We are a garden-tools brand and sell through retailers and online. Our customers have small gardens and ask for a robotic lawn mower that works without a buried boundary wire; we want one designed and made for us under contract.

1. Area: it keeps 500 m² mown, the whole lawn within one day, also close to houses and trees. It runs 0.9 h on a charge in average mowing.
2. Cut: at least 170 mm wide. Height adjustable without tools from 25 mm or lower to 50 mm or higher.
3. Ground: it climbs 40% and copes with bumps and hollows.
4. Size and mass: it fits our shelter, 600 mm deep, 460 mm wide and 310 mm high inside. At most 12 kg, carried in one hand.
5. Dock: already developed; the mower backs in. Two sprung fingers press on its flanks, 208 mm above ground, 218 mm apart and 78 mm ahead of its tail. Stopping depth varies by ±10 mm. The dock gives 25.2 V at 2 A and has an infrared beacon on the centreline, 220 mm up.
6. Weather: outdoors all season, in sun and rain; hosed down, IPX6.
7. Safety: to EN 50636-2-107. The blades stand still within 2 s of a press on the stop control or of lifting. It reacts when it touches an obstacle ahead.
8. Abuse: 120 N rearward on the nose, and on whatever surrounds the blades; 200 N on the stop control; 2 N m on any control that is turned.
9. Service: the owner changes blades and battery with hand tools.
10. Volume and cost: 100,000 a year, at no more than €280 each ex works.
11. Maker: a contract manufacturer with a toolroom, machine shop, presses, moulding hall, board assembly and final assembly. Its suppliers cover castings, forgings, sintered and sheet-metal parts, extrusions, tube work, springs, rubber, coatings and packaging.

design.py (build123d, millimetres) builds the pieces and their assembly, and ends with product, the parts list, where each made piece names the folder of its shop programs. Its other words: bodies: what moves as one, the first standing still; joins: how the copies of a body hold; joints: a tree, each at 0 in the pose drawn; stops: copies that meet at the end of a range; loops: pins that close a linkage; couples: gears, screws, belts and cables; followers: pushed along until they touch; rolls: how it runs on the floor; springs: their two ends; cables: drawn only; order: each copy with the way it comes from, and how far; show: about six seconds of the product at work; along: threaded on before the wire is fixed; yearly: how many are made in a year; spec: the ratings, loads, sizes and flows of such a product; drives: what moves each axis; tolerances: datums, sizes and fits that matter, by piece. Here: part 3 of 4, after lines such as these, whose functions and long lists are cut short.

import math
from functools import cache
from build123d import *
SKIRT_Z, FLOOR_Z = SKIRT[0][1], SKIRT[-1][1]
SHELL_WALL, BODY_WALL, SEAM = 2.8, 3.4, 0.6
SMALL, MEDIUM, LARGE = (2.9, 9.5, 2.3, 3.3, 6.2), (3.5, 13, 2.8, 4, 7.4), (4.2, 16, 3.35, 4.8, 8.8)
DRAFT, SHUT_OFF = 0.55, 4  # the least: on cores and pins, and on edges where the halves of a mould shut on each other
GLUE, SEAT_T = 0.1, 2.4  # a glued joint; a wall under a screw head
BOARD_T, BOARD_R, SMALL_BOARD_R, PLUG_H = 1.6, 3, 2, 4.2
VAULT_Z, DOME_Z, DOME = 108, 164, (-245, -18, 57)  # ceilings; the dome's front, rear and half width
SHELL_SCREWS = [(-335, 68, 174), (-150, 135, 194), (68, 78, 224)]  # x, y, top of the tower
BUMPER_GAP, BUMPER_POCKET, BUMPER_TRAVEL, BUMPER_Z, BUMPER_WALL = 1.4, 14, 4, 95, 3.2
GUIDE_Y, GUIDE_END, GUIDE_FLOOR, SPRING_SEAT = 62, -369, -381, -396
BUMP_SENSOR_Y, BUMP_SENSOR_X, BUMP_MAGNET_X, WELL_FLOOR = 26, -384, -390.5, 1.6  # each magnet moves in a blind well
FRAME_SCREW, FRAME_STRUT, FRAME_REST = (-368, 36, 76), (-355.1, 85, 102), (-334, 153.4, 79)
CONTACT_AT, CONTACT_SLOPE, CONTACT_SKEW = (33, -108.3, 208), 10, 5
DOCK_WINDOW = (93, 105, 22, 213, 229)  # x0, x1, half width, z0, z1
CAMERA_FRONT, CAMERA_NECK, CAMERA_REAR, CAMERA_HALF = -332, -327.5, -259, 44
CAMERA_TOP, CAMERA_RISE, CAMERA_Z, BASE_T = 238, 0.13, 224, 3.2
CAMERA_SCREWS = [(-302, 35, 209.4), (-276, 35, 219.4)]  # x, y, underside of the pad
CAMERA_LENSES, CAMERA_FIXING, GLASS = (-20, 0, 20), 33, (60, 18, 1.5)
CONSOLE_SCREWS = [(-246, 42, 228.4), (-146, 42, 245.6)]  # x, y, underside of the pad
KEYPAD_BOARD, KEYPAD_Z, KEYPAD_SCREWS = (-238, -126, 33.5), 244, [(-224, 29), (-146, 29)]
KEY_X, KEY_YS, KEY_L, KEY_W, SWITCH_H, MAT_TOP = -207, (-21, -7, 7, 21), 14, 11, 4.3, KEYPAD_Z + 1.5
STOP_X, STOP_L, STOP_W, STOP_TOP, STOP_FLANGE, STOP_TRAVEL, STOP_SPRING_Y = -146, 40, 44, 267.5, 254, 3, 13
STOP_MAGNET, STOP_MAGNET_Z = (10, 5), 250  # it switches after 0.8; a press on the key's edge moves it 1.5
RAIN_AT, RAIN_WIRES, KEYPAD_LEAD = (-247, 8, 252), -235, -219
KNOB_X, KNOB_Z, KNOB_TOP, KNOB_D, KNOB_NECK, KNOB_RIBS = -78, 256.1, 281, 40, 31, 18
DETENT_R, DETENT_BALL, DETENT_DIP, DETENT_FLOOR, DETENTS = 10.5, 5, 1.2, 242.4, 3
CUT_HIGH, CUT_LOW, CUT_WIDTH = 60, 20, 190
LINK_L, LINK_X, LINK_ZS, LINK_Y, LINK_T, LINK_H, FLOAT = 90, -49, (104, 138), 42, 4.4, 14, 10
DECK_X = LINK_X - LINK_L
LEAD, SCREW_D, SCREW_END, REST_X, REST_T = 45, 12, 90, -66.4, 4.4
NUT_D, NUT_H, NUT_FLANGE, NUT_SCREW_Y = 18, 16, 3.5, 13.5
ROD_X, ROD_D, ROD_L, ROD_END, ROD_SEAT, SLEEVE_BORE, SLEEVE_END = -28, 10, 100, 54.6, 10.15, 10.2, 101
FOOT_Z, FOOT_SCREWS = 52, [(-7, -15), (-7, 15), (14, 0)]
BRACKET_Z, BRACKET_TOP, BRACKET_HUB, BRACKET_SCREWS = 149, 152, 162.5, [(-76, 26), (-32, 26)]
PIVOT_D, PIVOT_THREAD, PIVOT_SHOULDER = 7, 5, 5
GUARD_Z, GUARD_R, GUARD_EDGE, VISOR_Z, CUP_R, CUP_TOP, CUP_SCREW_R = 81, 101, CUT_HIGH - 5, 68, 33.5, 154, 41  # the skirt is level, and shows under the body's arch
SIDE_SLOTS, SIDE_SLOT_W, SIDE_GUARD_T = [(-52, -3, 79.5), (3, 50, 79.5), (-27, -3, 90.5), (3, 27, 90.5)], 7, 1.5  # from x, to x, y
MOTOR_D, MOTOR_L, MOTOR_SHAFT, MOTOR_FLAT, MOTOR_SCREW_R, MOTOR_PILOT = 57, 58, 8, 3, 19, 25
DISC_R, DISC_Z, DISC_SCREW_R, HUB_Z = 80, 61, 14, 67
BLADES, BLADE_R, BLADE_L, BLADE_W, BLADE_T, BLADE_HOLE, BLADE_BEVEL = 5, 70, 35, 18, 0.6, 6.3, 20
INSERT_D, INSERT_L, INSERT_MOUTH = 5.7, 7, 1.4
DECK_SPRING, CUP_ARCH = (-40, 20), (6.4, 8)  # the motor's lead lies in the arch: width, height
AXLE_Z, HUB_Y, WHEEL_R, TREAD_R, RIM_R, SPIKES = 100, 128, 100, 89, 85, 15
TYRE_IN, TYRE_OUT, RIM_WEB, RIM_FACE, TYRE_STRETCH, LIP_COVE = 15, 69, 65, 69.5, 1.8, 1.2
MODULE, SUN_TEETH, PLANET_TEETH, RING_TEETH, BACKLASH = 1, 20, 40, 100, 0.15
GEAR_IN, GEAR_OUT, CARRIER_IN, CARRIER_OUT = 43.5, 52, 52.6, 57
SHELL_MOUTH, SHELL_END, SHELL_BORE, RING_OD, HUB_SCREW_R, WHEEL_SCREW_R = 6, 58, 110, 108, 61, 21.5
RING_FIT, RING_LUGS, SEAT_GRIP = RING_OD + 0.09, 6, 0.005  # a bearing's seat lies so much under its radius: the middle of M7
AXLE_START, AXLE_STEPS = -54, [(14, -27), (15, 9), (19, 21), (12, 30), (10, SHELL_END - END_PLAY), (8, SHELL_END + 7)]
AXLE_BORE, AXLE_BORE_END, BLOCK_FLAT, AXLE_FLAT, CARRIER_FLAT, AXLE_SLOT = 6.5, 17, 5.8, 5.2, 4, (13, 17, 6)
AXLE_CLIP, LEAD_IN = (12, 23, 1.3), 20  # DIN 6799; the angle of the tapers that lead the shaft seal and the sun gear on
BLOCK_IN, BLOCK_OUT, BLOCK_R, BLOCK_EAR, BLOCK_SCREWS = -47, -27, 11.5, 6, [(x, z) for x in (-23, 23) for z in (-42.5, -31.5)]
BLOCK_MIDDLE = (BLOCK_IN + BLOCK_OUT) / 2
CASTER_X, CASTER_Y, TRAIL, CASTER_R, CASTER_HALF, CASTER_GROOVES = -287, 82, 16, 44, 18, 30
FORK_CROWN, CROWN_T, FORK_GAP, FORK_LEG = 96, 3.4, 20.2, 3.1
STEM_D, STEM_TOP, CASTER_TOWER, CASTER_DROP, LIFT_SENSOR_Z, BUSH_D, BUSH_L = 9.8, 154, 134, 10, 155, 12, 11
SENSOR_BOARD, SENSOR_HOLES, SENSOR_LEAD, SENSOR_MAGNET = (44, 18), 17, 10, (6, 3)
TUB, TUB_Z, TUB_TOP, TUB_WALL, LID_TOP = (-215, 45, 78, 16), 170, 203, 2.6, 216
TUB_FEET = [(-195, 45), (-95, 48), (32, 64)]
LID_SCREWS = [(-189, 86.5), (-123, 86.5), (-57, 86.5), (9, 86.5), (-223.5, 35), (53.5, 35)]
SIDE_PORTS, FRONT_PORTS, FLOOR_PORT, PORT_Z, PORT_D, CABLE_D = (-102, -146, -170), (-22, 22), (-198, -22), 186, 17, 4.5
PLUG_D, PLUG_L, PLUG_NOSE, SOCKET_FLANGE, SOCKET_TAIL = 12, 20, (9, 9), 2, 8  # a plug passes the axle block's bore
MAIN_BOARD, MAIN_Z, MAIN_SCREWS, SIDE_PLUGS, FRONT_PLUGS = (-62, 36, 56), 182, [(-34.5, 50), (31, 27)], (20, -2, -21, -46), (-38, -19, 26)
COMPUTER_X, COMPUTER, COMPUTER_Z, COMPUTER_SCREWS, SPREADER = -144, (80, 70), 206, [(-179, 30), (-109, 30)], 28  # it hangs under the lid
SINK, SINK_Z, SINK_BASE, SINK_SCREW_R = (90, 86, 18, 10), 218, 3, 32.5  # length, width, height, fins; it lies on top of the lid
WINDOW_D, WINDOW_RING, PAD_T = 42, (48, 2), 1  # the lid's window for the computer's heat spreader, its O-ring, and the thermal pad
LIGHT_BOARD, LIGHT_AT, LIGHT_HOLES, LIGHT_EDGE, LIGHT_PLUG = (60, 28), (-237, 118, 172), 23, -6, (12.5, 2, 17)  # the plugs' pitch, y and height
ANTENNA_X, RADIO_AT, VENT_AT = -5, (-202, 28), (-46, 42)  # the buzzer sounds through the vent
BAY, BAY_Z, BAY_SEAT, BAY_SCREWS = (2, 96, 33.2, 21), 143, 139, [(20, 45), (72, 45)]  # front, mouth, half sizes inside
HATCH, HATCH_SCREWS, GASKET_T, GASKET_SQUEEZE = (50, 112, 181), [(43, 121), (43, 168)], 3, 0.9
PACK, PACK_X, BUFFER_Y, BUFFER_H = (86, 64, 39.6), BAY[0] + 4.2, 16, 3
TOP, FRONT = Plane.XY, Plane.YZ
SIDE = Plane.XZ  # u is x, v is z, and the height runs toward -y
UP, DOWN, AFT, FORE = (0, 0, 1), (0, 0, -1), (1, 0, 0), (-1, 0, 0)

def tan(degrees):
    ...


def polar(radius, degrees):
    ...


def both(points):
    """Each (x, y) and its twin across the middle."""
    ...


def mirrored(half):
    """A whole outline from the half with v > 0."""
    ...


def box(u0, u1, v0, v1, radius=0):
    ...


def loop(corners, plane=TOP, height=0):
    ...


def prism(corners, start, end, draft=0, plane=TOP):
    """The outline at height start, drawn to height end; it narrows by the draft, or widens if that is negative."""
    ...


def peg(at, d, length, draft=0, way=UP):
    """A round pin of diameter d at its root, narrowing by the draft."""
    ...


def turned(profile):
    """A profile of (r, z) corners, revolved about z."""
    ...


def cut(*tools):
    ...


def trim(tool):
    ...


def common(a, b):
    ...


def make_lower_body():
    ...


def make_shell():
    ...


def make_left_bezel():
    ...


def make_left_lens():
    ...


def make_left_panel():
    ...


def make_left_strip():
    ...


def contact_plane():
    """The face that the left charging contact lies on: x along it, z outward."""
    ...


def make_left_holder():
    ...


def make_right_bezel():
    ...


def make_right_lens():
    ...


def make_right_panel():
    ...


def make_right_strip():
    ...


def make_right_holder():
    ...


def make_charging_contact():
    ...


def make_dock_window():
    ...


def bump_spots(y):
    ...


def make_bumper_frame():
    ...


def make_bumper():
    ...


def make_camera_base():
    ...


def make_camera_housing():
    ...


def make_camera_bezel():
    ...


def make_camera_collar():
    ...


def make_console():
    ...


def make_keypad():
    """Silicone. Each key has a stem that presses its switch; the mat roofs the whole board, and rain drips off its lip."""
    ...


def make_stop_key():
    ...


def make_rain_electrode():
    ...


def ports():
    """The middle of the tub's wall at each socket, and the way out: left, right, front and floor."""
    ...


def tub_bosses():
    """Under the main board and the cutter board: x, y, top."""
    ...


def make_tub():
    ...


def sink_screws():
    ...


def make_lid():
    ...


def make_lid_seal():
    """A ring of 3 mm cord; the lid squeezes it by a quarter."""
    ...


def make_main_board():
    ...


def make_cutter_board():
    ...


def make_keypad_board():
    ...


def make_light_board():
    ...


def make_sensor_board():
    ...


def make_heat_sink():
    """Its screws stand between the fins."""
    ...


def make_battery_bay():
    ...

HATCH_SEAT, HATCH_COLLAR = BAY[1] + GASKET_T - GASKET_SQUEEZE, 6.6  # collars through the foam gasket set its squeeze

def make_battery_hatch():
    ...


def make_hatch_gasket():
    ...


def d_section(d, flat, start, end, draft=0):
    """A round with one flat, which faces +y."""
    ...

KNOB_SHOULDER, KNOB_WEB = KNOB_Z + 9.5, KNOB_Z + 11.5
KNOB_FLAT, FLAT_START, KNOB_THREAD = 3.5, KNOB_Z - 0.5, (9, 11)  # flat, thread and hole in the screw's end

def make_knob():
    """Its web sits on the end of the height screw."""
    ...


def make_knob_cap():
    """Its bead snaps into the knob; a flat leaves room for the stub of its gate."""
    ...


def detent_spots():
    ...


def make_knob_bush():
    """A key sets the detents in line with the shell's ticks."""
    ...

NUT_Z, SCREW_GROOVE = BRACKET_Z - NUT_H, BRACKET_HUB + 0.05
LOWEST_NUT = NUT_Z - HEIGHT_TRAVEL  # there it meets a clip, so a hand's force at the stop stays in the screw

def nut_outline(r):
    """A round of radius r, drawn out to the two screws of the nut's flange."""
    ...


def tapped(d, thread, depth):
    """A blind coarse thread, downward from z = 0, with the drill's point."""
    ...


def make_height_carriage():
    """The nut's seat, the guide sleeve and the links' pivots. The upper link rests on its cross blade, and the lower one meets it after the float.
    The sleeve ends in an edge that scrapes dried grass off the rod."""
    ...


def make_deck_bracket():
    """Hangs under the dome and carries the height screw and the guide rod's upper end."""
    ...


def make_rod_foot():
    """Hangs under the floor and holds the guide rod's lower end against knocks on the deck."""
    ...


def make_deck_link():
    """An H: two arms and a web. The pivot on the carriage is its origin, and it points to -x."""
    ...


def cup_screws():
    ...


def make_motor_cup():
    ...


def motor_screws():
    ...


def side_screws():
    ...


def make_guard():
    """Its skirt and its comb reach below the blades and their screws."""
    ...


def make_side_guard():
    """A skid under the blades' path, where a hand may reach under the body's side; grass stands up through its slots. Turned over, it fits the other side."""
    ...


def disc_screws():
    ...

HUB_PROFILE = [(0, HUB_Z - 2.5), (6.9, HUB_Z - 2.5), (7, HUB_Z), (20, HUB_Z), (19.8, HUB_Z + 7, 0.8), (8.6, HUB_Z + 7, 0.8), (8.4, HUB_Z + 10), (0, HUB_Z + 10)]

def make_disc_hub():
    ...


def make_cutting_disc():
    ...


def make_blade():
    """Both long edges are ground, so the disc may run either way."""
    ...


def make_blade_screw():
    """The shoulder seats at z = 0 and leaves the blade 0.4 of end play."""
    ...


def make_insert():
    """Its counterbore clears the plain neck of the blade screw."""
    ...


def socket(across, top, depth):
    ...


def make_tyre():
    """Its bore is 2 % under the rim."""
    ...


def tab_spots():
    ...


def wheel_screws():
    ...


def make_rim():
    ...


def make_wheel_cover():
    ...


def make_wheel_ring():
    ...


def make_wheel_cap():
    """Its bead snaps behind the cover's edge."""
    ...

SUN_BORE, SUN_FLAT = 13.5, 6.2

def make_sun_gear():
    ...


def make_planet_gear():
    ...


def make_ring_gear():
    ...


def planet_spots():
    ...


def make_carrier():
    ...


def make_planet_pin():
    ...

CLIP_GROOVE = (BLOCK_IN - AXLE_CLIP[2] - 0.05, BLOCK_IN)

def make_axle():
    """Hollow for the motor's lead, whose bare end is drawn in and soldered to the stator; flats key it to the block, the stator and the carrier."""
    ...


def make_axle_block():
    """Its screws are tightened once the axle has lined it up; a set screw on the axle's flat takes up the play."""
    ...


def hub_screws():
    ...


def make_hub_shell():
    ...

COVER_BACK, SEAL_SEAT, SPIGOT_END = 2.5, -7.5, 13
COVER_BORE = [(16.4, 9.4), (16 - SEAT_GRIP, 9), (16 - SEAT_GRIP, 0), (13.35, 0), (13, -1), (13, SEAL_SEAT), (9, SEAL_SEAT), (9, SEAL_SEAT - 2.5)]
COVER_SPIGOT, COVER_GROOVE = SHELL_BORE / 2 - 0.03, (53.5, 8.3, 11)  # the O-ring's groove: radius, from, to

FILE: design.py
def hub_cover_back(stock=0):
    """As cast, without its bore and the O-ring's groove."""
    with BuildPart() as casting:
        add(turned([(0, SEAL_SEAT - 2.5), (16.2, SEAL_SEAT - 2.5, 1), (16.5, -3), (19.4, -2.5, 1), (19.7, COVER_BACK, 1), (58.4, COVER_BACK), (58.6, SHELL_MOUTH + stock),
                    (COVER_SPIGOT + stock * 1.4, SHELL_MOUTH + stock), (COVER_SPIGOT + stock, SPIGOT_END), (51.4, SPIGOT_END), (51, SHELL_MOUTH, 1), (19.8, SHELL_MOUTH, 1), (19.6, 9.4), (0, 9.4)]))
        add([peg((x, y, SHELL_MOUTH + stock), 10.4, SHELL_MOUTH + stock - COVER_BACK, 1.5, DOWN) for x, y in hub_screws()])
        with PolarLocations(0, 6, 30):
            add(Solid.make_loft([loop(box(17, r, -t, t), height=z) for r, t, z in ((52, 1.4, COVER_BACK + 0.5), (20, 1.1, -2))], ruled=True))
        cut(*[peg((x, y, COVER_BACK - 1), 4.5, 6, -2) for x, y in hub_screws()])
    return casting.part


def make_hub_cover():
    root, start, end = COVER_GROOVE
    with BuildPart() as cover:
        add(hub_cover_back())
        cut(turned([(0, COVER_BORE[0][1]), *COVER_BORE, (0, COVER_BORE[-1][1])]), turned(box(root, 56, start, end)))
        cut(turned([(COVER_SPIGOT - 0.6, SPIGOT_END), (COVER_SPIGOT + 0.6, SPIGOT_END - 1.2), (COVER_SPIGOT + 0.6, SPIGOT_END)]))
    return cover.part


# Caster, about its swivel axis

BEARING_IN, FORK_HUB = 10, VAULT_Z - 1


def make_caster_fork():
    low, outer = CASTER_R - 9, FORK_GAP + FORK_LEG
    rise = (FORK_CROWN - low) * tan(DRAFT)
    with BuildPart() as fork:
        add(prism([(-15, FORK_CROWN), (TRAIL + 11, FORK_CROWN), (TRAIL + 8.8, low, 8.7), (TRAIL - 6, low, 8.7)], -30, 30, plane=SIDE))
        trim(prism([(-outer, low), (outer, low), (outer + rise, FORK_CROWN), (-outer - rise, FORK_CROWN)], -30, 40, plane=FRONT))
        gap = FORK_GAP - rise + 0.15
        cut(prism([(-FORK_GAP - 0.1, low - 1), (FORK_GAP + 0.1, low - 1), (gap, FORK_CROWN - CROWN_T, 1.5), (-gap, FORK_CROWN - CROWN_T, 1.5)], -30, 40, plane=FRONT))
        add(peg((0, 0, FORK_CROWN - 1), 18, FORK_HUB - FORK_CROWN + 1, 1))
        for turn in (-50, 50, -90, 90):
            add(Solid.make_loft([loop(box(7, r, -t, t), TOP.rotated((0, 0, turn)), z) for r, t, z in ((30 if abs(turn) < 90 else 23, 1.3, FORK_CROWN - 0.5), (8, 1, FORK_HUB - 3))], ruled=True))
        cut(peg((0, 0, FORK_CROWN - 6), STEM_D - 0.08, 20), peg((TRAIL, -30, CASTER_R), 8.15, 60, way=(0, 1, 0)))
    return fork.part


def make_caster_half():
    """Two of these, welded rim to rim, make a wheel; the peg of one enters the hole of the other."""
    r, top, seat = CASTER_R, CASTER_HALF, 10.9  # a 608 bearing is pressed into the seat, and the spacers keep it there
    with BuildPart() as half:
        add(turned([(r, 0), (r - 0.5, 14, 8), (15.8, top), (15.4, top - 1), (11.4, top - 1), (seat + 0.06, top - 1.4), (seat, BEARING_IN), (9, BEARING_IN), (9, BEARING_IN - 2.4),
                    (11, BEARING_IN - 2.4), (11.1, 0), (13.6, 0), (13.8, top - 3.6), (r - 3.2, 11.6, 5.5), (r - 2.9, 0)]))
        with PolarLocations(0, CASTER_GROOVES):
            add(prism([(r - 1, -0.8), (r - 1, 0.8), (r + 1, 1.8), (r + 1, -1.8)], 0, top, -0.6), mode=Mode.SUBTRACT)
        with PolarLocations(0, 6, 30):
            add(common(prism(box(13, r - 2, -0.7, 0.7), 0, top, -0.6), turned([(12, 0), (r - 1.6, 0), (r - 2, 12.6, 6.5), (12, top - 2)])))
        add([peg((-28, 0, 0), 6.4, 15, -0.6), peg((28, 0, 0), 3.4, 15, -0.6), peg((28, 0, 0), 2.8, 2.5, 1, DOWN)])
        cut(peg((-28, 0, 0), 3, 13, DRAFT))
    return half.part


STEM_GROOVE = CASTER_TOWER + 1 + CASTER_DROP
STEM_HEAD = FORK_CROWN - CROWN_T
MAGNET_SEAT = (SENSOR_MAGNET[0] + GLUE) / 2, STEM_TOP - SENSOR_MAGNET[1]
STEM = [(0, STEM_HEAD - 3), (7, STEM_HEAD - 3), (7.5, STEM_HEAD - 2.5), (7.5, STEM_HEAD), (STEM_D / 2, STEM_HEAD),
        (STEM_D / 2, STEM_TOP - 0.8), (STEM_D / 2 - 0.5, STEM_TOP), (MAGNET_SEAT[0], STEM_TOP), MAGNET_SEAT, (0, MAGNET_SEAT[1])]


def make_caster_stem():
    """It is 0.2 under its bushes, so that it falls freely; a pocket in its end holds the lift magnet."""
    with BuildPart() as stem:
        add(turned(STEM))
        cut(turned(box(4, 6, STEM_GROOVE, STEM_GROOVE + 1.05)))
    return stem.part


PIN_GRIP = FORK_GAP + FORK_LEG + 0.2
CASTER_PIN = [(0, -PIN_GRIP - 2.4), (5.6, -PIN_GRIP - 2.4), (6, -PIN_GRIP - 2), (6, -PIN_GRIP), (3.98, -PIN_GRIP), (3.98, PIN_GRIP + 2.6), (3.5, PIN_GRIP + 3.4), (0, PIN_GRIP + 3.4)]


def make_caster_pin():
    with BuildPart() as pin:
        add(turned(CASTER_PIN))
        cut(turned(box(3.5, 5, PIN_GRIP, PIN_GRIP + 0.95)))
    return pin.part


# Bought parts

def ring(bore, outside, start, end):
    with BuildPart() as part:
        add(turned(box(bore / 2, outside / 2, start, end)))
    return part.part


def make_tapping_screw(size):
    d, length = size[:2]
    with BuildPart() as screw:
        add(turned([(0, -length), (0.1 * d, -length), (d / 2, 0.8 * d - length), (d / 2, 0), (0.95 * d, 0), (0.95 * d, 0.48 * d), (0.63 * d, 0.83 * d), (0, 0.83 * d)]))
        cut(*[prism(box(-u * d, u * d, -v * d, v * d), 0.5 * d, d) for u, v in ((0.45, 0.1), (0.1, 0.45))])
    return screw.part


def make_button_screw(length):
    """ISO 7380-2 M4, with a flange"""
    with BuildPart() as screw:
        add(turned([(0, -length), (1.55, -length), (2, 0.5 - length), (2, 0), (4.6, 0), (4.6, 0.8), (3.6, 0.8), (3, 1.6), (1.7, 2.2), (0, 2.2)]))
        cut(socket(2.5, 2.2, 1.3))
    return screw.part


def make_pivot_screw():
    with BuildPart() as screw:
        add(turned([(0, -10), (1.6, -10), (PIVOT_THREAD / 2, -8.5), (PIVOT_THREAD / 2, 0), (PIVOT_D / 2, 0), (PIVOT_D / 2, PIVOT_SHOULDER), (6, PIVOT_SHOULDER),
                    (6, PIVOT_SHOULDER + 2.6, 1), (0, PIVOT_SHOULDER + 2.6)]))
        cut(socket(3, PIVOT_SHOULDER + 2.6, 2))
    return screw.part


def make_set_screw():
    """ISO 4026 M4 x 6"""
    with BuildPart() as screw:
        add(turned([(0, -6), (1.25, -6), (2, -5.25), (2, -0.4), (1.6, 0), (0, 0)]))
        cut(socket(2, 0, 2.5))
    return screw.part


def make_height_screw():
    """High-helix lead screw, ordered with its clip grooves, flat and tapped end."""
    r = SCREW_D / 2
    groove = lambda root, start, end: [(r, start), (root, start), (root, end), (r, end)]
    with BuildPart() as screw:
        add(turned([(0, SCREW_END), (r - 0.4, SCREW_END), (r, SCREW_END + 0.4), *groove(4, LOWEST_NUT - 1, LOWEST_NUT + 0.05), *groove(4.5, SCREW_GROOVE, SCREW_GROOVE + 1.15),
                    (r, KNOB_WEB - 0.6), (r - 0.6, KNOB_WEB), (0, KNOB_WEB)]))
        cut(prism(box(-6, 6, KNOB_FLAT, 8), FLAT_START, KNOB_WEB + 1))
        with Locations((0, 0, KNOB_WEB)):
            add(tapped(4, *KNOB_THREAD), mode=Mode.SUBTRACT)
    return screw.part


def make_height_nut():
    with BuildPart() as nut:
        add([peg((0, 0, NUT_Z + 1), NUT_D, NUT_H - 1.5), prism(nut_outline(NUT_D / 2 + 0.1), NUT_Z, NUT_Z + NUT_FLANGE)])
        cut(peg((0, 0, NUT_Z), SCREW_D + 0.1, NUT_H), *[peg((0, side * NUT_SCREW_Y, NUT_Z), SMALL[3], NUT_FLANGE) for side in (-1, 1)])
    return nut.part


def make_guide_rod():
    """ISO 2338"""
    r = ROD_D / 2
    with BuildPart() as rod:
        add(turned([(0, 0), (r - 1, 0), (r, 1), (r, ROD_L - 1), (r - 1, ROD_L), (0, ROD_L)]))
    return rod.part


def make_clip(groove, outside, thick):
    """DIN 6799; it opens toward +x."""
    with BuildPart() as clip:
        add(ring(groove, outside, 0, thick))
        cut(prism([(0, -0.42 * groove), (0.3 * groove, -0.42 * groove), (outside, -0.5 * groove), (outside, 0.5 * groove), (0.3 * groove, 0.42 * groove), (0, 0.42 * groove)], -1, 2))
    return clip.part


def make_bearing(bore, outside, width):
    """Inner and outer ring."""
    split_d = bore + 0.32 * (outside - bore)
    return ring(bore, split_d, 0, width), ring(split_d + 0.1, outside, 0, width)


def make_o_ring(bore, cord):
    with BuildPart() as o_ring:
        Torus((bore + cord) / 2, cord / 2)
    return o_ring.part


def make_ball():
    with BuildPart() as ball:
        Sphere(DETENT_BALL / 2)
    return ball.part


def make_disc(d, thick):
    with BuildPart() as disc:
        add(peg((0, 0, 0), d, thick))
    return disc.part


def make_block(length, width, height, radius=1):
    with BuildPart() as block:
        add(prism(box(-length / 2, length / 2, -width / 2, width / 2, radius), 0, height))
    return block.part


def make_panel_socket():
    """About the middle of the tub's wall, its mouth toward +z; as it is before the hole squeezes its neck."""
    r, w, (bore, depth) = PORT_D / 2 + 0.4, TUB_WALL / 2, PLUG_NOSE
    mouth = w + SOCKET_FLANGE
    with BuildPart() as body:
        add(turned([(0, -SOCKET_TAIL), (6, -SOCKET_TAIL), (r - 1.2, -w - 2.4), (r + 0.2, -w - 0.6), (r + 0.2, 0.2 - w), (r, 0.2 - w), (r, w - 0.2), (r + 1.4, w - 0.2), (r + 1.4, mouth, 0.7),
                    (bore / 2 + 0.5, mouth), (bore / 2 - 0.15, mouth - 0.8), (bore / 2 - 0.15, mouth - depth - 0.3), (0, mouth - depth - 0.3)]))
    return body.part


def make_cable_plug():
    """Moulded onto its lead; it is placed like its socket."""
    (nose, depth), mouth, r = PLUG_NOSE, TUB_WALL / 2 + SOCKET_FLANGE, PLUG_D / 2
    with BuildPart() as plug:
        add(turned([(0, mouth - depth), (nose / 2 - 0.5, mouth - depth), (nose / 2, mouth - depth + 0.5), (nose / 2, mouth), (r, mouth), (r, mouth + 0.7 * PLUG_L),
                    (CABLE_D / 2 + 1, mouth + PLUG_L), (0, mouth + PLUG_L)]))
    return plug.part


def make_buffer():
    """Self-adhesive; its back lies on z = 0."""
    with BuildPart() as buffer:
        add(turned([(0, -BUFFER_H), (4.2, -BUFFER_H), (5, 0), (0, 0)]))
    return buffer.part


def make_swivel_bush():
    """Flanged polymer bush 10 x 12 x 12; the flange lies on z = 0."""
    with BuildPart() as bush:
        add(turned([(5.02, 1), (9, 1), (9, 0), (BUSH_D / 2 + 0.03, 0), (BUSH_D / 2 + 0.03, 0.5 - BUSH_L), (5.7, -BUSH_L), (5.02, -BUSH_L)]))
    return bush.part


def make_stator():
    with BuildPart() as stator:
        add(turned([(0, 21), (11, 21), (11, 23), (22, 23), (22, 34), (14, 34), (14, 29), (0, 29)]))
        with PolarLocations(0, 12, 15):
            add(prism(box(21, 34, -2.5, 2.5), 23, 34))
            add(prism(box(-5, 5, 20, 37, 2.4), 23, 32.5, plane=FRONT))  # a coil
            add(common(ring(67, 72, 23, 34), prism([(0, 0), polar(40, -13), polar(40, 13)], 22, 35)))
        cut(d_section(AXLE_STEPS[3][0] - 0.06, AXLE_FLAT, 20, 31))
    return stator.part


def make_rotor():
    with BuildPart() as rotor:
        add(turned([(5.3, GEAR_OUT), (SUN_BORE / 2 - 0.4, GEAR_OUT), (SUN_BORE / 2, GEAR_OUT - 0.4 / tan(LEAD_IN)), (SUN_BORE / 2, GEAR_IN - 0.5), (9, GEAR_IN - 0.5), (9, 41.5),
                    (42, 41.5, 2), (42, 21), (36.6, 21), (36.6, 36), (39.4, 36), (39.4, 39), (12.5, 39), (12.5, 30), (9.5 - SEAT_GRIP, 30), (9.5 - SEAT_GRIP, 40), (8, 40), (8, 40.6), (5.3, 40.6)]))
        cut(prism(box(-8, 8, SUN_FLAT, 8), GEAR_IN - 0.5, GEAR_OUT + 1))
    return rotor.part


def make_cutter_motor():
    """The case with its stator and bearings."""
    bore = MOTOR_SHAFT / 2 + 1.05
    with BuildPart() as motor:
        add(turned([(bore, GUARD_Z - 2), (MOTOR_PILOT / 2, GUARD_Z - 2), (MOTOR_PILOT / 2, GUARD_Z), (MOTOR_D / 2, GUARD_Z, 1), (MOTOR_D / 2, GUARD_Z + MOTOR_L, 3), (0, GUARD_Z + MOTOR_L),
                    (0, GUARD_Z + MOTOR_L - 4), (bore, GUARD_Z + MOTOR_L - 4), (bore, GUARD_Z + 46), (14.4, GUARD_Z + 46), (14.4, GUARD_Z + 12), (bore, GUARD_Z + 12)]))
        cut(*[peg((x, y, GUARD_Z - 1), 4, 9) for x, y in motor_screws()])
    return motor.part


def make_cutter_rotor():
    """The disc hub is drawn against the shaft's shoulder."""
    end, shoulder = HUB_Z - 2.2, HUB_PROFILE[-1][1]
    with BuildPart() as rotor:
        add([d_section(MOTOR_SHAFT, MOTOR_FLAT, end, shoulder), peg((0, 0, shoulder), MOTOR_SHAFT + 2, GUARD_Z + MOTOR_L - 4.2 - shoulder), peg((0, 0, GUARD_Z + 12.1), 28, 33.8)])
        cut(peg((0, 0, end - 1), 4, 12))
    return rotor.part


def make_battery_pack():
    """Six cells 18 x 65 in two layers in a hard case, with the protection board behind the plug and a grip at the other end."""
    length, width, height = PACK
    with BuildPart() as pack:
        add(prism(box(-width / 2, width / 2, -height / 2, height / 2, 9), 0, length, plane=FRONT))
        cut(*[peg((8, y, side * (height / 2 + 2)), 7, length, way=AFT) for y in (-10, 10) for side in (-1, 1)])
        cut(prism(box(-10.2, 10.2, -4.9, 5.5, 1), -1, 7, plane=FRONT))
        add(prism(mirrored([(length - 1, 1.5), (length + 7, 1.5), (length + 7, 3, 0.5), (length + 9.5, 3, 1)]), -9, 9, plane=SIDE))
    return pack.part


def make_battery_socket():
    """Its flange bears on the inside of the bay's end wall, and two barbs catch outside."""
    with BuildPart() as plug:
        add([prism(box(-9.95, 9.95, -4.95, 4.95, 1), -8, 10.2, plane=FRONT), prism(box(-12, 12, -7, 7, 1), 2.6, 4.2, plane=FRONT)])
        add(prism(mirrored([(-4, 9.9), (-0.05, 10.6)]), -2.5, 2.5))
    return plug.part


def make_camera():
    """Board, and three lens barrels that point to -x."""
    with BuildPart() as camera:
        add(prism(box(-37, 37, -8, 8, 1), 0, BOARD_T, plane=FRONT))
        for y in CAMERA_LENSES:
            add([prism(box(y - 7, y + 7, -7, 7, 1), -4, 0, plane=FRONT), peg((-4, y, 0), 12, 7.2, way=FORE)])
        cut(*[peg((-1, side * CAMERA_FIXING, 0), 3.2, 4, way=AFT) for side in (-1, 1)])
    return camera.part

def make_computer():
    """Its plugs hang under its board, and its heat spreader stands on it."""
    (length, width), under = COMPUTER, COMPUTER_Z - BOARD_T
    with BuildPart() as computer:
        with Locations((COMPUTER_X, 0, 0)):
            add(prism(box(-length / 2, length / 2, -width / 2, width / 2, 3), under, COMPUTER_Z))
            add(prism(box(-SPREADER / 2, SPREADER / 2, -SPREADER / 2, SPREADER / 2, 2), under + 1, SINK_Z - 0.8 * PAD_T))
            add([prism(box(x, x + 7, -18, 18), under + 1, under - PLUG_H) for x in (-length / 2, length / 2 - 7)])
        cut(*[peg((x, y, under), 3.2, BOARD_T) for x, y in both(COMPUTER_SCREWS)])
    return computer.part


def make_satellite_antenna():
    """A ceramic patch on its ground plane; it hangs under z = 0."""
    with BuildPart() as antenna:
        add([prism(box(-18, 18, -18, 18, 3), -7, 0), peg((0, 0, -8), 70, 1)])
    return antenna.part


SPRINGS = {
    "bumper": (0.8, 10.8, 5, 21, GUIDE_FLOOR - SPRING_SEAT),
    "stop": (0.5, 6.4, 9, 24, STOP_TOP - 4 - MAT_TOP),
    "detent": (0.5, 4.6, 7, 13.2, KNOB_Z + DETENT_DIP - DETENT_BALL - DETENT_FLOOR),
    "deck": (0.8, 10, 45, 52, DOME_Z - GUARD_Z - 3),
}


def make_spring(name):
    wire, outside, _, _, fitted = SPRINGS[name]
    return ring(outside - 2 * wire, outside, 0, fitted)


def make_bumper_spring():
    return make_spring("bumper")


def make_stop_spring():
    return make_spring("stop")


def make_detent_spring():
    return make_spring("detent")


def make_deck_spring():
    return make_spring("deck")


def at(point, way=UP):
    """A place whose z points this way."""
    return Plane(origin=point, z_dir=way).location


SIDES = (-1, 1)  # left, right
HUBS = [Pos(0, side * HUB_Y, AXLE_Z) * Rot(0, 0, 90 + 90 * side) * Rot(90, 0, 0) for side in SIDES]
CASTERS = [Pos(CASTER_X, side * CASTER_Y, 0) for side in SIDES]
CASTER_AXLES = [caster * Pos(TRAIL, 0, CASTER_R) * Rot(90, 0, 0) for caster in CASTERS]
DECK, KNOB, FLIP = Pos(DECK_X, 0, 0), Pos(KNOB_X, 0, 0), Rot(0, 180, 0)
CONTACTS = [contact_plane(), Plane(origin=Vector(CONTACT_AT[0], -CONTACT_AT[1], CONTACT_AT[2]),
                                   x_dir=contact_plane().x_dir * -1 + Vector(0, 2 * contact_plane().x_dir.Y, 0), z_dir=contact_plane().z_dir - Vector(0, 2 * contact_plane().z_dir.Y, 0))]
PIVOTS = [(x, side * LINK_Y, z) for x in (LINK_X, DECK_X) for z in LINK_ZS for side in SIDES]
SENSORS = [*(caster * Pos(0, 0, LIFT_SENSOR_Z) for caster in CASTERS),
           *(Plane(origin=(BUMP_SENSOR_X, side * BUMP_SENSOR_Y, BUMPER_Z), x_dir=(0, 1, 0), z_dir=AFT).location for side in SIDES)]
LIGHTS = [Pos(LIGHT_AT[0], side * LIGHT_AT[1], LIGHT_AT[2]) * Rot(0, 0, 90 - 90 * side) for side in SIDES]
SIDE_GUARDS = [DECK * Pos(0, 0, GUARD_EDGE) * Rot(180, 0, 0), DECK * Pos(0, 0, GUARD_EDGE - SIDE_GUARD_T)]
CAMERA_BOARD, COMPUTER_AT = CAMERA_NECK + 9, Pos(COMPUTER_X, 0, 0)

if __name__ == "__main__":
    small, medium, large = (make_tapping_screw(size) for size in (SMALL, MEDIUM, LARGE))
    button_10, pivot_screw, set_screw, axle_clip = make_button_screw(10), make_pivot_screw(), make_set_screw(), make_clip(*AXLE_CLIP)
    washer, magnet, insert, clip_7, clip_8 = ring(4.3, 9, 0, 0.8), make_disc(*SENSOR_MAGNET), make_insert(), make_clip(7, 14, 0.9), make_clip(8, 16, 1)
    inner_6002, outer_6002 = make_bearing(15, 32, 9)
    inner_6800, outer_6800 = make_bearing(10, 19, 5)
    inner_608, outer_608 = make_bearing(8, 22, 7)
    axle, axle_block, stator, rotor, carrier = make_axle(), make_axle_block(), make_stator(), make_rotor(), make_carrier()
    sun, planet, planet_pin, ring_gear = make_sun_gear(), make_planet_gear(), make_planet_pin(), make_ring_gear()
    hub_shell, hub_cover, hub_seal, hub_o_ring = make_hub_shell(), make_hub_cover(), ring(15, 26.2, SEAL_SEAT, SEAL_SEAT + 7), make_o_ring(107, 2)
    rim, tyre, wheel_cover, wheel_ring, wheel_cap = make_rim(), make_tyre(), make_wheel_cover(), make_wheel_ring(), make_wheel_cap()
    fork, caster_half, stem, caster_pin, bush = make_caster_fork(), make_caster_half(), make_caster_stem(), make_caster_pin(), make_swivel_bush()
    inner_spacer, outer_spacer = ring(8.1, 11, -BEARING_IN, BEARING_IN), ring(8.1, 11, BEARING_IN + 7, BEARING_IN + 10)
    link, blade, blade_screw, contact, electrode = make_deck_link(), make_blade(), make_blade_screw(), make_charging_contact(), make_rain_electrode()
    sensor_board, light_board, panel_socket, cable_plug = make_sensor_board(), make_light_board(), make_panel_socket(), make_cable_plug()
    bumper_spring, stop_spring, detent_spring, ball, buffer, side_guard = make_bumper_spring(), make_stop_spring(), make_detent_spring(), make_ball(), make_buffer(), make_side_guard()
    axle_plug = ring(CABLE_D, AXLE_BORE + 0.5, AXLE_START, AXLE_START + 8)
    blades = [DECK * Rot(0, 0, 360 / BLADES * k) * Pos(BLADE_R, 0, 0) for k in range(BLADES)]
    ends = [axle_place * turn for axle_place in CASTER_AXLES for turn in (Rot(), FLIP)]
    assembly = Compound(children=[
        Pos() * make_lower_body(),  # Lower body-1
        Pos() * make_shell(),  # Shell-1
        *[at((x, side * y, top - BODY_WALL), DOWN) * large for x, y, top in SHELL_SCREWS for side in SIDES],  # Shell screw
        Pos() * make_left_bezel(),  # Left light bezel-1
        Pos() * make_right_bezel(),  # Right light bezel-1
        Pos() * make_left_lens(),  # Left lens-1
        Pos() * make_right_lens(),  # Right lens-1
        Pos() * make_left_panel(),  # Left side panel-1
        Pos() * make_right_panel(),  # Right side panel-1
        Pos() * make_left_strip(),  # Left strip-1
        Pos() * make_right_strip(),  # Right strip-1
        Pos() * make_left_holder(),  # Left contact holder-1
        Pos() * make_right_holder(),  # Right contact holder-1
        *[plane.location * contact for plane in CONTACTS],  # Charging contact
        Pos() * make_dock_window(),  # Dock window-1
        at((DOCK_WINDOW[1] - 2 - GLUE / 2, 0, sum(DOCK_WINDOW[3:]) / 2), FORE) * make_block(9, 9, 6),  # Dock receiver-1

        Pos() * make_bumper_frame(),  # Bumper frame-1
        *[Pos(FRAME_SCREW[0], side * FRAME_SCREW[1], FRAME_SCREW[2] + SEAT_T) * medium for side in SIDES],  # Frame screw
        Pos() * make_bumper(),  # Bumper-1
        *[at((SPRING_SEAT, y, z), AFT) * bumper_spring for y, z in bump_spots(GUIDE_Y)],  # Bumper spring
        *[at((GUIDE_END, y, z), AFT) * washer for y, z in bump_spots(GUIDE_Y)],  # Bumper washer
        *[at((GUIDE_END + 0.8, y, z), AFT) * medium for y, z in bump_spots(GUIDE_Y)],  # Bumper screw
        *[at((BUMP_MAGNET_X, y, z), FORE) * magnet for y, z in bump_spots(BUMP_SENSOR_Y)],  # Bumper magnet

        Pos() * make_camera_base(),  # Camera base-1
        Pos() * make_camera_housing(),  # Camera housing-1
        Pos() * make_camera_bezel(),  # Camera bezel-1
        Pos() * make_camera_collar(),  # Camera collar-1
        Plane(origin=(CAMERA_FRONT + 0.25, 0, CAMERA_Z), x_dir=(0, 1, 0), z_dir=AFT).location * make_block(*GLASS, 3),  # Camera window-1
        Pos(CAMERA_BOARD, 0, CAMERA_Z) * make_camera(),  # Camera module-1
        *[at((CAMERA_BOARD + BOARD_T, side * CAMERA_FIXING, CAMERA_Z), AFT) * small for side in SIDES],  # Module screw
        *[at((x, side * y, z), DOWN) * medium for x, y, z in CAMERA_SCREWS for side in SIDES],  # Camera screw

        Pos() * make_console(),  # Console-1
        *[at((x, side * y, z), DOWN) * medium for x, y, z in CONSOLE_SCREWS for side in SIDES],  # Console screw
        Pos() * make_keypad(),  # Keypad-1
        Pos(0, 0, KEYPAD_Z - BOARD_T) * make_keypad_board(),  # Keypad board-1
        *[at((x, y, KEYPAD_Z - BOARD_T), DOWN) * small for x, y in both(KEYPAD_SCREWS)],  # Keypad screw
        Pos() * make_stop_key(),  # Stop key-1
        *[Pos(STOP_X, side * STOP_SPRING_Y, MAT_TOP) * stop_spring for side in SIDES],  # Stop spring
        Pos(STOP_X, 0, STOP_MAGNET_Z) * make_disc(*STOP_MAGNET),  # Stop magnet-1
        *[Pos(RAIN_AT[0], side * RAIN_AT[1], RAIN_AT[2]) * electrode for side in SIDES],  # Rain electrode

        Pos() * make_tub(),  # Electronics tub-1
        *[at((x, y, DOME_Z), DOWN) * medium for x, y in both(TUB_FEET)],  # Tub screw
        *[at(point, way) * panel_socket for point, way in ports()],  # Panel socket
        *[at(point, way) * cable_plug for point, way in ports()],  # Cable plug
        Pos() * make_lid(),  # Lid-1
        Pos() * make_lid_seal(),  # Lid seal-1
        KNOB * Pos(0, 0, LID_TOP - 8) * make_o_ring(17, 2),  # Chimney O-ring-1
        *[Pos(x, y, TUB_TOP + 3) * medium for x, y in both(LID_SCREWS)],  # Lid screw
        Pos(*VENT_AT, LID_TOP) * make_disc(12, 0.4),  # Vent membrane-1
        Pos(0, 0, MAIN_Z) * make_main_board(),  # Main board-1
        Pos(0, 0, MAIN_Z) * make_cutter_board(),  # Cutter board-1
        *[Pos(x, y, top + BOARD_T) * small for x, y, top in tub_bosses()],  # Board screw
        Pos() * make_computer(),  # Vision computer-1
        *[at((x, y, COMPUTER_Z - BOARD_T), DOWN) * small for x, y in both(COMPUTER_SCREWS)],  # Computer screw
        COMPUTER_AT * Pos(0, 0, SINK_Z - 0.9 * PAD_T) * make_block(SPREADER, SPREADER, PAD_T, 2),  # Thermal pad-1
        COMPUTER_AT * Pos(0, 0, SINK_Z - 0.375 * WINDOW_RING[1]) * make_o_ring(*WINDOW_RING),  # Sink O-ring-1
        COMPUTER_AT * Pos(0, 0, SINK_Z) * make_heat_sink(),  # Heat sink-1
        *[COMPUTER_AT * Pos(x, y, SINK_Z + SINK_BASE) * small for x, y in sink_screws()],  # Sink screw
        Pos(ANTENNA_X, 0, LID_TOP - TUB_WALL - GLUE / 2) * make_satellite_antenna(),  # Satellite antenna-1
        *[Pos(x, y, LID_TOP - TUB_WALL - 0.55) * antenna for antenna in [make_block(14, 48, 0.5)] for x, y in both([RADIO_AT])],  # Radio antenna
        *[place * sensor_board for place in SENSORS],  # Sensor board
        *[place * Pos(way * SENSOR_HOLES, 0, BOARD_T) * small for place in SENSORS for way in (-1, 1)],  # Sensor screw
        *[place * light_board for place in LIGHTS],  # Light board
        *[place * Pos(way * LIGHT_HOLES, 0, BOARD_T) * small for place in LIGHTS for way in (-1, 1)],  # Light screw

        Pos() * make_battery_bay(),  # Battery bay-1
        *[Pos(x, y, BAY_SEAT + SEAT_T) * medium for x, y in both(BAY_SCREWS)],  # Bay screw
        Pos(BAY[0], 0, BAY_Z) * make_battery_socket(),  # Battery socket-1
        Pos(PACK_X, 0, BAY_Z - 0.3) * make_battery_pack(),  # Battery pack-1
        *[at((PACK_X + PACK[0], side * BUFFER_Y, BAY_Z), FORE) * buffer for side in SIDES],  # Pack buffer
        Plane(origin=(BAY[1] - GASKET_SQUEEZE / 2, 0, BAY_Z), x_dir=(0, 1, 0), z_dir=AFT).location * make_hatch_gasket(),  # Hatch gasket-1
        Pos() * make_battery_hatch(),  # Battery hatch-1
        *[at((HATCH_SEAT + SEAT_T, side * y, z), AFT) * medium for y, z in HATCH_SCREWS for side in SIDES],  # Hatch screw

        KNOB * make_knob(),  # Height knob-1
        KNOB * make_knob_cap(),  # Knob cap-1
        KNOB * Pos(0, 0, KNOB_WEB + 2.5) * button_10,  # Knob screw-1
        KNOB * make_knob_bush(),  # Knob bush-1
        *[KNOB * Pos(x, y, DETENT_FLOOR) * detent_spring for x, y in detent_spots()],  # Detent spring
        *[KNOB * Pos(x, y, KNOB_Z + DETENT_DIP - DETENT_BALL / 2) * ball for x, y in detent_spots()],  # Detent ball
        KNOB * make_height_screw(),  # Height screw-1
        KNOB * make_height_nut(),  # Height nut-1
        *[KNOB * at((0, side * NUT_SCREW_Y, NUT_Z), DOWN) * small for side in SIDES],  # Nut screw
        KNOB * Pos(0, 0, SCREW_GROOVE + 0.025) * make_clip(9, 18.5, 1.1),  # Height screw clip-1
        Pos() * make_height_carriage(),  # Height carriage-1
        KNOB * Pos(0, 0, LOWEST_NUT - 1) * clip_8,  # Stop clip-1
        Pos(ROD_X, 0, ROD_END) * make_guide_rod(),  # Guide rod-1
        Pos() * make_rod_foot(),  # Rod foot-1
        *[at((x, y, FLOOR_Z - SEAT_T), DOWN) * medium for x, y in FOOT_SCREWS],  # Foot screw
        Pos() * make_deck_bracket(),  # Deck bracket-1
        *[at((x, y, BRACKET_Z), DOWN) * medium for x, y in both(BRACKET_SCREWS)],  # Bracket screw
        *[Pos(LINK_X, 0, z) * link for z in LINK_ZS],  # Deck link
        *[at(point, (0, point[1], 0)) * pivot_screw for point in PIVOTS],  # Pivot screw
        DECK * Pos(*DECK_SPRING, GUARD_Z + 3) * make_deck_spring(),  # Deck spring-1
        DECK * make_motor_cup(),  # Motor cup-1
        DECK * make_guard(),  # Blade guard-1
        *[DECK * at((x, y, GUARD_Z - 3), DOWN) * medium for x, y in cup_screws()],  # Guard screw
        *[place * side_guard for place in SIDE_GUARDS],  # Side guard
        *[DECK * at((x, y, GUARD_EDGE - SIDE_GUARD_T), DOWN) * small for x, y in both(side_screws())],  # Side guard screw
        DECK * make_cutter_motor(),  # Cutter motor-1
        DECK * make_cutter_rotor(),  # Cutter rotor-1
        *[DECK * at((x, y, GUARD_Z - 3), DOWN) * button_10 for x, y in motor_screws()],  # Motor screw, thread lock
        DECK * make_disc_hub(),  # Disc hub-1
        DECK * at((0, 0, HUB_Z - 2.5), DOWN) * ring(4.3, 12, 0, 1),  # Spindle washer-1
        DECK * at((0, 0, HUB_Z - 3.5), DOWN) * button_10,  # Spindle screw, thread lock-1
        DECK * make_cutting_disc(),  # Cutting disc-1
        *[DECK * at((x, y, HUB_Z - 3), DOWN) * button_10 for x, y in disc_screws()],  # Disc screw, thread lock
        *[place * at((0, 0, DISC_Z), DOWN) * insert for place in blades],  # Blade insert
        *[place * Pos(0, 0, CUT_HIGH) * blade for place in blades],  # Blade
        *[place * at((0, 0, DISC_Z), DOWN) * blade_screw for place in blades],  # Blade screw, thread lock

        *[hub * axle_block for hub in HUBS],  # Axle block
        *[hub * at((x, 0, z), (0, 1, 0)) * large for hub in HUBS for x, z in BLOCK_SCREWS],  # Block screw
        *[hub * axle for hub in HUBS],  # Axle
        *[hub * Pos(0, 0, CLIP_GROOVE[0] + 0.025) * Rot(0, 0, -90) * axle_clip for hub in HUBS],  # Axle clip
        *[hub * at((0, BLOCK_FLAT + 6, BLOCK_MIDDLE), (0, 1, 0)) * set_screw for hub in HUBS],  # Axle set screw, thread lock
        *[hub * axle_plug for hub in HUBS],  # Axle cable seal
        *[hub * stator for hub in HUBS],  # Wheel motor stator
        *[hub * rotor for hub in HUBS],  # Wheel motor rotor
        *[hub * Pos(0, 0, z) * inner_6800 for hub in HUBS for z in (30, 35)],  # Rotor bearing inner ring
        *[hub * Pos(0, 0, z) * outer_6800 for hub in HUBS for z in (30, 35)],  # Rotor bearing outer ring
        *[hub * sun for hub in HUBS],  # Sun gear
        *[hub * Pos(*spot) * Rot(0, 0, 180 / PLANET_TEETH + 120 * k * (1 + SUN_TEETH / PLANET_TEETH)) * planet for hub in HUBS for k, spot in enumerate(planet_spots())],  # Planet gear
        *[hub * Pos(*spot) * planet_pin for hub in HUBS for spot in planet_spots()],  # Planet pin
        *[hub * carrier for hub in HUBS],  # Carrier
        *[hub * ring_gear for hub in HUBS],  # Ring gear
        *[hub * hub_shell for hub in HUBS],  # Hub shell
        *[hub * Pos(0, 0, SHELL_END) * inner_608 for hub in HUBS],  # Outer hub bearing inner ring
        *[hub * Pos(0, 0, SHELL_END) * outer_608 for hub in HUBS],  # Outer hub bearing outer ring
        *[hub * hub_cover for hub in HUBS],  # Hub cover
        *[hub * inner_6002 for hub in HUBS],  # Inner hub bearing inner ring
        *[hub * outer_6002 for hub in HUBS],  # Inner hub bearing outer ring
        *[hub * hub_seal for hub in HUBS],  # Hub lip seal
        *[hub * Pos(0, 0, sum(COVER_GROOVE[1:]) / 2) * hub_o_ring for hub in HUBS],  # Hub O-ring
        *[hub * at((x, y, COVER_BACK), DOWN) * button_10 for hub in HUBS for x, y in hub_screws()],  # Hub screw, thread lock
        *[hub * rim for hub in HUBS],  # Rim
        *[hub * tyre for hub in HUBS],  # Tyre
        *[hub * Pos(x, y, RIM_FACE + 3) * button_10 for hub in HUBS for x, y in wheel_screws()],  # Wheel screw, thread lock
        *[hub * wheel_cover for hub in HUBS],  # Wheel cover
        *[hub * Pos(x, y, RIM_WEB + 2.4) * medium for hub in HUBS for x, y in tab_spots()],  # Cover screw
        *[hub * wheel_ring for hub in HUBS],  # Wheel ring
        *[hub * wheel_cap for hub in HUBS],  # Wheel cap

        *[caster * place * bush for caster in CASTERS for place in (Pos(0, 0, VAULT_Z) * FLIP, Pos(0, 0, CASTER_TOWER))],  # Swivel bush
        *[caster * fork for caster in CASTERS],  # Caster fork
        *[caster * stem for caster in CASTERS],  # Caster stem
        *[caster * Pos(0, 0, STEM_GROOVE + 0.025) * Rot(0, 0, 90) * clip_8 for caster in CASTERS],  # Stem clip
        *[caster * Pos(0, 0, MAGNET_SEAT[1]) * magnet for caster in CASTERS],  # Lift magnet
        *[end * caster_half for end in ends],  # Caster wheel half
        *[end * Pos(0, 0, BEARING_IN) * inner_608 for end in ends],  # Caster bearing inner ring
        *[end * Pos(0, 0, BEARING_IN) * outer_608 for end in ends],  # Caster bearing outer ring
        *[place * inner_spacer for place in CASTER_AXLES],  # Inner spacer
        *[end * outer_spacer for end in ends],  # Outer spacer
        *[end * caster_pin for end in ends[1:3]],  # Caster pin
        *[end * Pos(0, 0, PIN_GRIP + 0.025) * clip_7 for end in ends[1:3]],  # Pin clip
    ])


def copies(name, *numbers):
    return [f"{name}-{n}" for n in numbers]


def each(name, count, group=0):
    """The copies of one group, where a piece comes in groups of count."""
    return copies(name, *range(group * count + 1, (group + 1) * count + 1))


def made(name, material, finish, **more):
    return {name: {"folder": name.split(",")[0].lower().replace(" ", "_"), "material": material, "finish": finish, **more}}


def bought(what, *names, **more):
    return {name: {"bought": what, **more} for name in names}


def thread(male, d, pitch, start, end):
    return {"male": male, "d": d, "pitch": pitch, "from": list(start), "to": list(end)}


def close_fit(d, z, band):
    """A round about z that is held closer than the lathe's usual."""
    return {"at": [0, 0, z], "d": d, "size": band}


def put(names, way=UP, travel=40):
    return {"put": [names] if isinstance(names, str) else names, "from": list(way), "travel": travel}


def group(name, first, *steps):
    return {"group": name, "steps": [{"put": [first]}, *steps]}


def bearing(name, n):
    return [f"{name} inner ring-{n}", f"{name} outer ring-{n}"]


def hinge(name, on, moves, point, axis, **more):
    return {"name": name, "type": "hinge", "on": on, "moves": moves, "at": list(point), "axis": list(axis), **more}


def slide(name, point, axis, low, high, **more):
    return {"name": name, "type": "slide", "on": "chassis", "moves": name, "at": list(point), "axis": list(axis), "range": [low, high], **more}


def cable(*through, d=CABLE_D, finish="black rubber"):
    return {"d": d, "finish": finish, "through": [[step[2] if len(step) > 2 else "chassis", list(step[0]), list(step[1])] for step in through]}


def port(n, out):
    """So far outside port n, heading inward."""
    point, way = map(Vector, ports()[n - 1])
    return point + way * out, -way


def into_plug(n):
    return port(n, TUB_WALL / 2 + SOCKET_FLANGE + PLUG_L)


def into_side_plug(n):
    """The lead rises beside the tub and turns into its plug."""
    (x, _, z), (_, side, _) = ports()[n - 1]
    return [((x, side * (TUB[2] + 38), z - 16), UP), into_plug(n)]


def pigtail(n, *through):
    """From the back of a panel socket to its plug on a board."""
    return cable(port(n, -SOCKET_TAIL), *through, d=3, finish="grey rubber")


def along_main_board(side, x, z):
    """Between the main board and the tub's wall, to the plug at x."""
    return [((MAIN_BOARD[0] - 8, side * 67, z), AFT), ((x - 12, side * 69, z), AFT), ((x, side * MAIN_BOARD[2], PORT_Z), (0, -side, 0))]


def light_plug(side, way):
    pitch, y, height = LIGHT_PLUG
    return (LIGHT_AT[0] + way * pitch, side * (LIGHT_AT[1] + y), LIGHT_AT[2] - height), DOWN


def sensor_lead(place):
    return (place * Pos(SENSOR_LEAD, 0, BOARD_T)).position, -Plane(place).z_dir


WHITE, DARK, GREY, BLACK = "#f2f2f2 plastic", "#333435 plastic", "#4a4b4d plastic", "#18181a plastic"
STEEL, ALUMINIUM = "stainless steel", "aluminium"
HANDS = [(0, "left", -1), (1, "right", 1)]
ACROSS = (0, 1, 0)
MOTOR_SCREW, SPINDLE_SCREW, DISC_SCREW, BLADE_PIVOT, HUB_SCREW, WHEEL_SCREW, SET_SCREW = (
    f"{name} screw, thread lock" for name in ("Motor", "Spindle", "Disc", "Blade", "Hub", "Wheel", "Axle set"))
LEAD_SCREW = f"high-helix lead screw {SCREW_D} x {LEAD} with machined ends and a dry-running acetal flange nut"
WHEEL_MOTOR = "outer-rotor brushless motor 72 x 11, 21.6 V 20 W, 0.6 N m at 320 rpm, with three Hall sensors as encoder"
CUTTER_MOTOR = "sealed brushless motor 57 x 58, 21.6 V 88 W, 2800 rpm, with Hall sensors as encoder"

pieces = {
    **made("Lower body", "ASA", DARK), **made("Shell", "ASA", WHITE), **made("Bumper frame", "ASA", DARK), **made("Bumper", "ASA", GREY),
    **{name: entry for hand in ("Left", "Right") for name, entry in {
        **made(f"{hand} light bezel", "ASA", GREY), **made(f"{hand} lens", "PC", "#1e9a32 plastic"), **made(f"{hand} side panel", "ASA", BLACK),
        **made(f"{hand} strip", "PC", "#f2e422 plastic"), **made(f"{hand} contact holder", "ASA", BLACK)}.items()},
    **made("Charging contact", "phosphor bronze", "nickel"), **made("Dock window", "PC", BLACK),
    **made("Camera base", "ASA", GREY), **made("Camera housing", "ASA", GREY), **made("Camera bezel", "ASA", GREY), **made("Camera collar", "ASA", BLACK),
    **made("Console", "ASA", DARK), **made("Keypad", "silicone", "grey rubber"), **made("Stop key", "ASA", "#9c1418 plastic"), **made("Rain electrode", "stainless steel 316", STEEL),
    **made("Electronics tub", "PC-ABS V0", GREY), **made("Lid", "PC-ABS V0", GREY), **made("Lid seal", "silicone", "orange rubber"), **made("Heat sink", "aluminium 6063-T6", ALUMINIUM),
    **{name: entry for kind in ("Main", "Cutter", "Keypad", "Light", "Sensor") for name, entry in made(f"{kind} board", "FR4", "green plastic").items()},
    **made("Battery bay", "PC-ABS V0", BLACK), **made("Battery hatch", "ASA", BLACK), **made("Hatch gasket", "foam", "black rubber"),
    **made("Height knob", "ASA", GREY), **made("Knob cap", "ASA", GREY), **made("Knob bush", "ASA", GREY),
    **made("Height carriage", "acetal (POM)", BLACK), **made("Side guard", "stainless steel 430", STEEL),
    **made("Deck bracket", "PA6-GF30", BLACK), **made("Rod foot", "PA6-GF30", BLACK), **made("Deck link", "PA6-GF30", BLACK), **made("Motor cup", "PA6-GF30", BLACK), **made("Blade guard", "PP-GF30", BLACK),
    **made("Disc hub", "aluminium A380", ALUMINIUM), **made("Cutting disc", "PA6-GF30", DARK), **made("Blade", "stainless steel 420", STEEL),
    **made(BLADE_PIVOT, "stainless steel 304", STEEL, threads=[thread(True, 4, 0.7, (0, 0, -0.7), (0, 0, -6))]),
    **made("Axle", "stainless steel 303", STEEL), **made("Axle block", "sintered steel", "zinc steel"), **made("Carrier", "sintered steel", "steel"),
    **made("Sun gear", "sintered steel", "steel"), **made("Ring gear", "sintered steel", "steel"), **made("Planet gear", "PA6-GF30", WHITE),
    **made("Planet pin", "cold-heading steel C10C", "steel"), **made("Hub shell", "aluminium A380", ALUMINIUM), **made("Hub cover", "aluminium A380", ALUMINIUM),
    **made("Rim", "PP-GF30", DARK), **made("Tyre", "TPE", "#38393a rubber"), **made("Wheel cover", "ASA", "#3d3e40 plastic"), **made("Wheel ring", "ASA", WHITE),
    **made("Wheel cap", "ASA", "#3d3e40 plastic"),
    **made("Caster fork", "PA6-GF30", DARK), **made("Caster wheel half", "PP", DARK), **made("Caster stem", "stainless steel 304", STEEL), **made("Caster pin", "stainless steel 304", STEEL),
    **{name: entry for spring in SPRINGS for name, entry in made(f"{spring.capitalize()} spring", "stainless steel 304", STEEL).items()},
    **bought("TAPPING 2.9x9.5", "Module screw", "Keypad screw", "Board screw", "Computer screw", "Sink screw", "Sensor screw", "Light screw", "Nut screw", "Side guard screw",
             finish=STEEL),
    **bought("TAPPING 3.5x13", "Frame screw", "Bumper screw", "Camera screw", "Console screw", "Tub screw", "Lid screw", "Bay screw", "Hatch screw", "Bracket screw",
             "Foot screw", "Guard screw", "Cover screw", finish=STEEL),
    **bought("TAPPING 4.2x16", "Shell screw", "Block screw", finish=STEEL),
    **bought("flanged button head screw M4 x 10, ISO 7380-2", "Knob screw", MOTOR_SCREW, SPINDLE_SCREW, DISC_SCREW, HUB_SCREW, WHEEL_SCREW,
             material="stainless steel 304", finish=STEEL, grams=1.6, threads=[thread(True, 4, 0.7, (0, 0, 0), (0, 0, -10))]),
    **bought("large washer 4.3 x 12 x 1, ISO 7093", "Spindle washer", material="stainless steel 304", finish=STEEL, grams=0.8),
    **bought("ISO7089 M4", "Bumper washer", finish=STEEL), **bought("ISO4026 M4x6", SET_SCREW, finish=STEEL), **bought("DIN6799 12", "Axle clip", finish=STEEL), **bought("ISO2338 10x100", "Guide rod", finish=STEEL),
    **bought("knurled brass insert M4 x 7 with a counterbore", "Blade insert", material="brass", finish="brass", grams=0.8, threads=[thread(False, 4, 0.7, (0, 0, -INSERT_MOUTH), (0, 0, -INSERT_L))]),
    **bought("DIN6799 7", "Pin clip", finish=STEEL), **bought("DIN6799 8", "Stem clip", "Stop clip", finish=STEEL), **bought("DIN6799 9", "Height screw clip", finish=STEEL),
    **bought("BALL 5", "Detent ball", finish=STEEL), **bought("FOOT 10x3", "Pack buffer"),
    # Each magnet turns its north pole to its board.
    **bought("MAGNET 6x3", "Bumper magnet", "Lift magnet"), **bought("MAGNET 10x5", "Stop magnet"),
    **bought("ORING 17x2", "Chimney O-ring"), **bought("ORING 48x2", "Sink O-ring"), **bought("ORING 107x2", "Hub O-ring"),
    **bought(LEAD_SCREW, "Height screw", material="stainless steel 304", finish=STEEL, grams=140, threads=[thread(False, 4, 0.7, (0, 0, KNOB_WEB), (0, 0, KNOB_WEB - KNOB_THREAD[0]))]),
    **bought(LEAD_SCREW, "Height nut", material="acetal (POM)", finish=WHITE, grams=4),
    **bought("BEARING 6002-2RS", "Inner hub bearing inner ring", "Inner hub bearing outer ring"), **bought("BEARING 6800-2RS", "Rotor bearing inner ring", "Rotor bearing outer ring"),
    **bought("BEARING 608-2RS", "Outer hub bearing inner ring", "Outer hub bearing outer ring", "Caster bearing inner ring", "Caster bearing outer ring"),
    **bought("shoulder screw for plastics 5 x 10, shoulder 7 x 5", "Pivot screw", material="stainless steel 304", finish=STEEL, grams=5,
             threads=[thread(True, PIVOT_THREAD, -2.2, (0, 0, 0), (0, 0, -10))]),
    **bought("shaft seal 15 x 26 x 7, DIN 3760", "Hub lip seal", material="rubber NBR", finish="black rubber", grams=4),
    **bought("flanged polymer plain bearing 10 x 12 x 12", "Swivel bush", material="acetal (POM)", finish=GREY, grams=1),
    **bought("spacer sleeve 8 x 11 x 20", "Inner spacer", material="stainless steel 304", finish=STEEL, grams=7),
    **bought("spacer sleeve 8 x 11 x 3", "Outer spacer", material="stainless steel 304", finish=STEEL, grams=1),
    **bought("self-adhesive thermal pad 28 x 28 x 1, 3 W/m K", "Thermal pad", material="silicone", finish="grey rubber", grams=2),
    **bought("cable seal 4.5 for a 6.5 bore", "Axle cable seal", material="silicone", finish="black rubber", grams=0.2),
    **bought("self-adhesive pressure vent 12, membrane on a polyester carrier", "Vent membrane", material="PET", finish=WHITE, grams=0.1),
    **bought(WHEEL_MOTOR, "Wheel motor stator", material="copper", finish="copper", grams=290),
    **bought(WHEEL_MOTOR, "Wheel motor rotor", material="mild steel S235", finish="zinc steel", grams=280),
    **bought(CUTTER_MOTOR, "Cutter motor", material="aluminium 6061-T6", finish=ALUMINIUM, grams=560,
             threads=[thread(False, 4, 0.7, (x, y, GUARD_Z), (x, y, GUARD_Z + 8)) for x, y in motor_screws()]),
    **bought(CUTTER_MOTOR, "Cutter rotor", material="stainless steel 304", finish=STEEL, grams=190,
             threads=[thread(False, 4, 0.7, (0, 0, HUB_Z - 2.2), (0, 0, HUB_Z + 8.8))]),
    **bought("lithium-ion battery pack 6S1P 21.6 V 2.4 Ah with protection board, fuse and thermistor", "Battery pack", material="PC-ABS V0", finish="#1c4f9c plastic", grams=430),
    # Each pair of socket and plug has its own key and colour
    **bought("sealed snap-in panel socket IP67 for a 17 hole, 3 poles of 15 A and 6 of 2 A, keyed, with pigtail", "Panel socket", material="TPU", finish="black rubber", grams=9),
    **bought("sealed cable plug IP67, 3 poles of 15 A and 6 of 2 A, keyed, moulded onto its lead", "Cable plug", material="PBT-GF30 V0", finish=BLACK, grams=6),
    **bought("sealed snap-in battery socket 4-pole 15 A", "Battery socket", material="PBT-GF30 V0", finish=BLACK, grams=8),
    **bought("potted three-lens stereo camera module 5 V 1 W", "Camera module", material="PC", finish=BLACK, grams=22),
    **bought("cover glass 60 x 18 x 1.5", "Camera window", material="glass", finish="clear", grams=4),
    **bought("vision computer 5 V 5 W with RTK receiver, Bluetooth, Wi-Fi and 4G", "Vision computer", material="FR4", finish="#14502c plastic", grams=110),
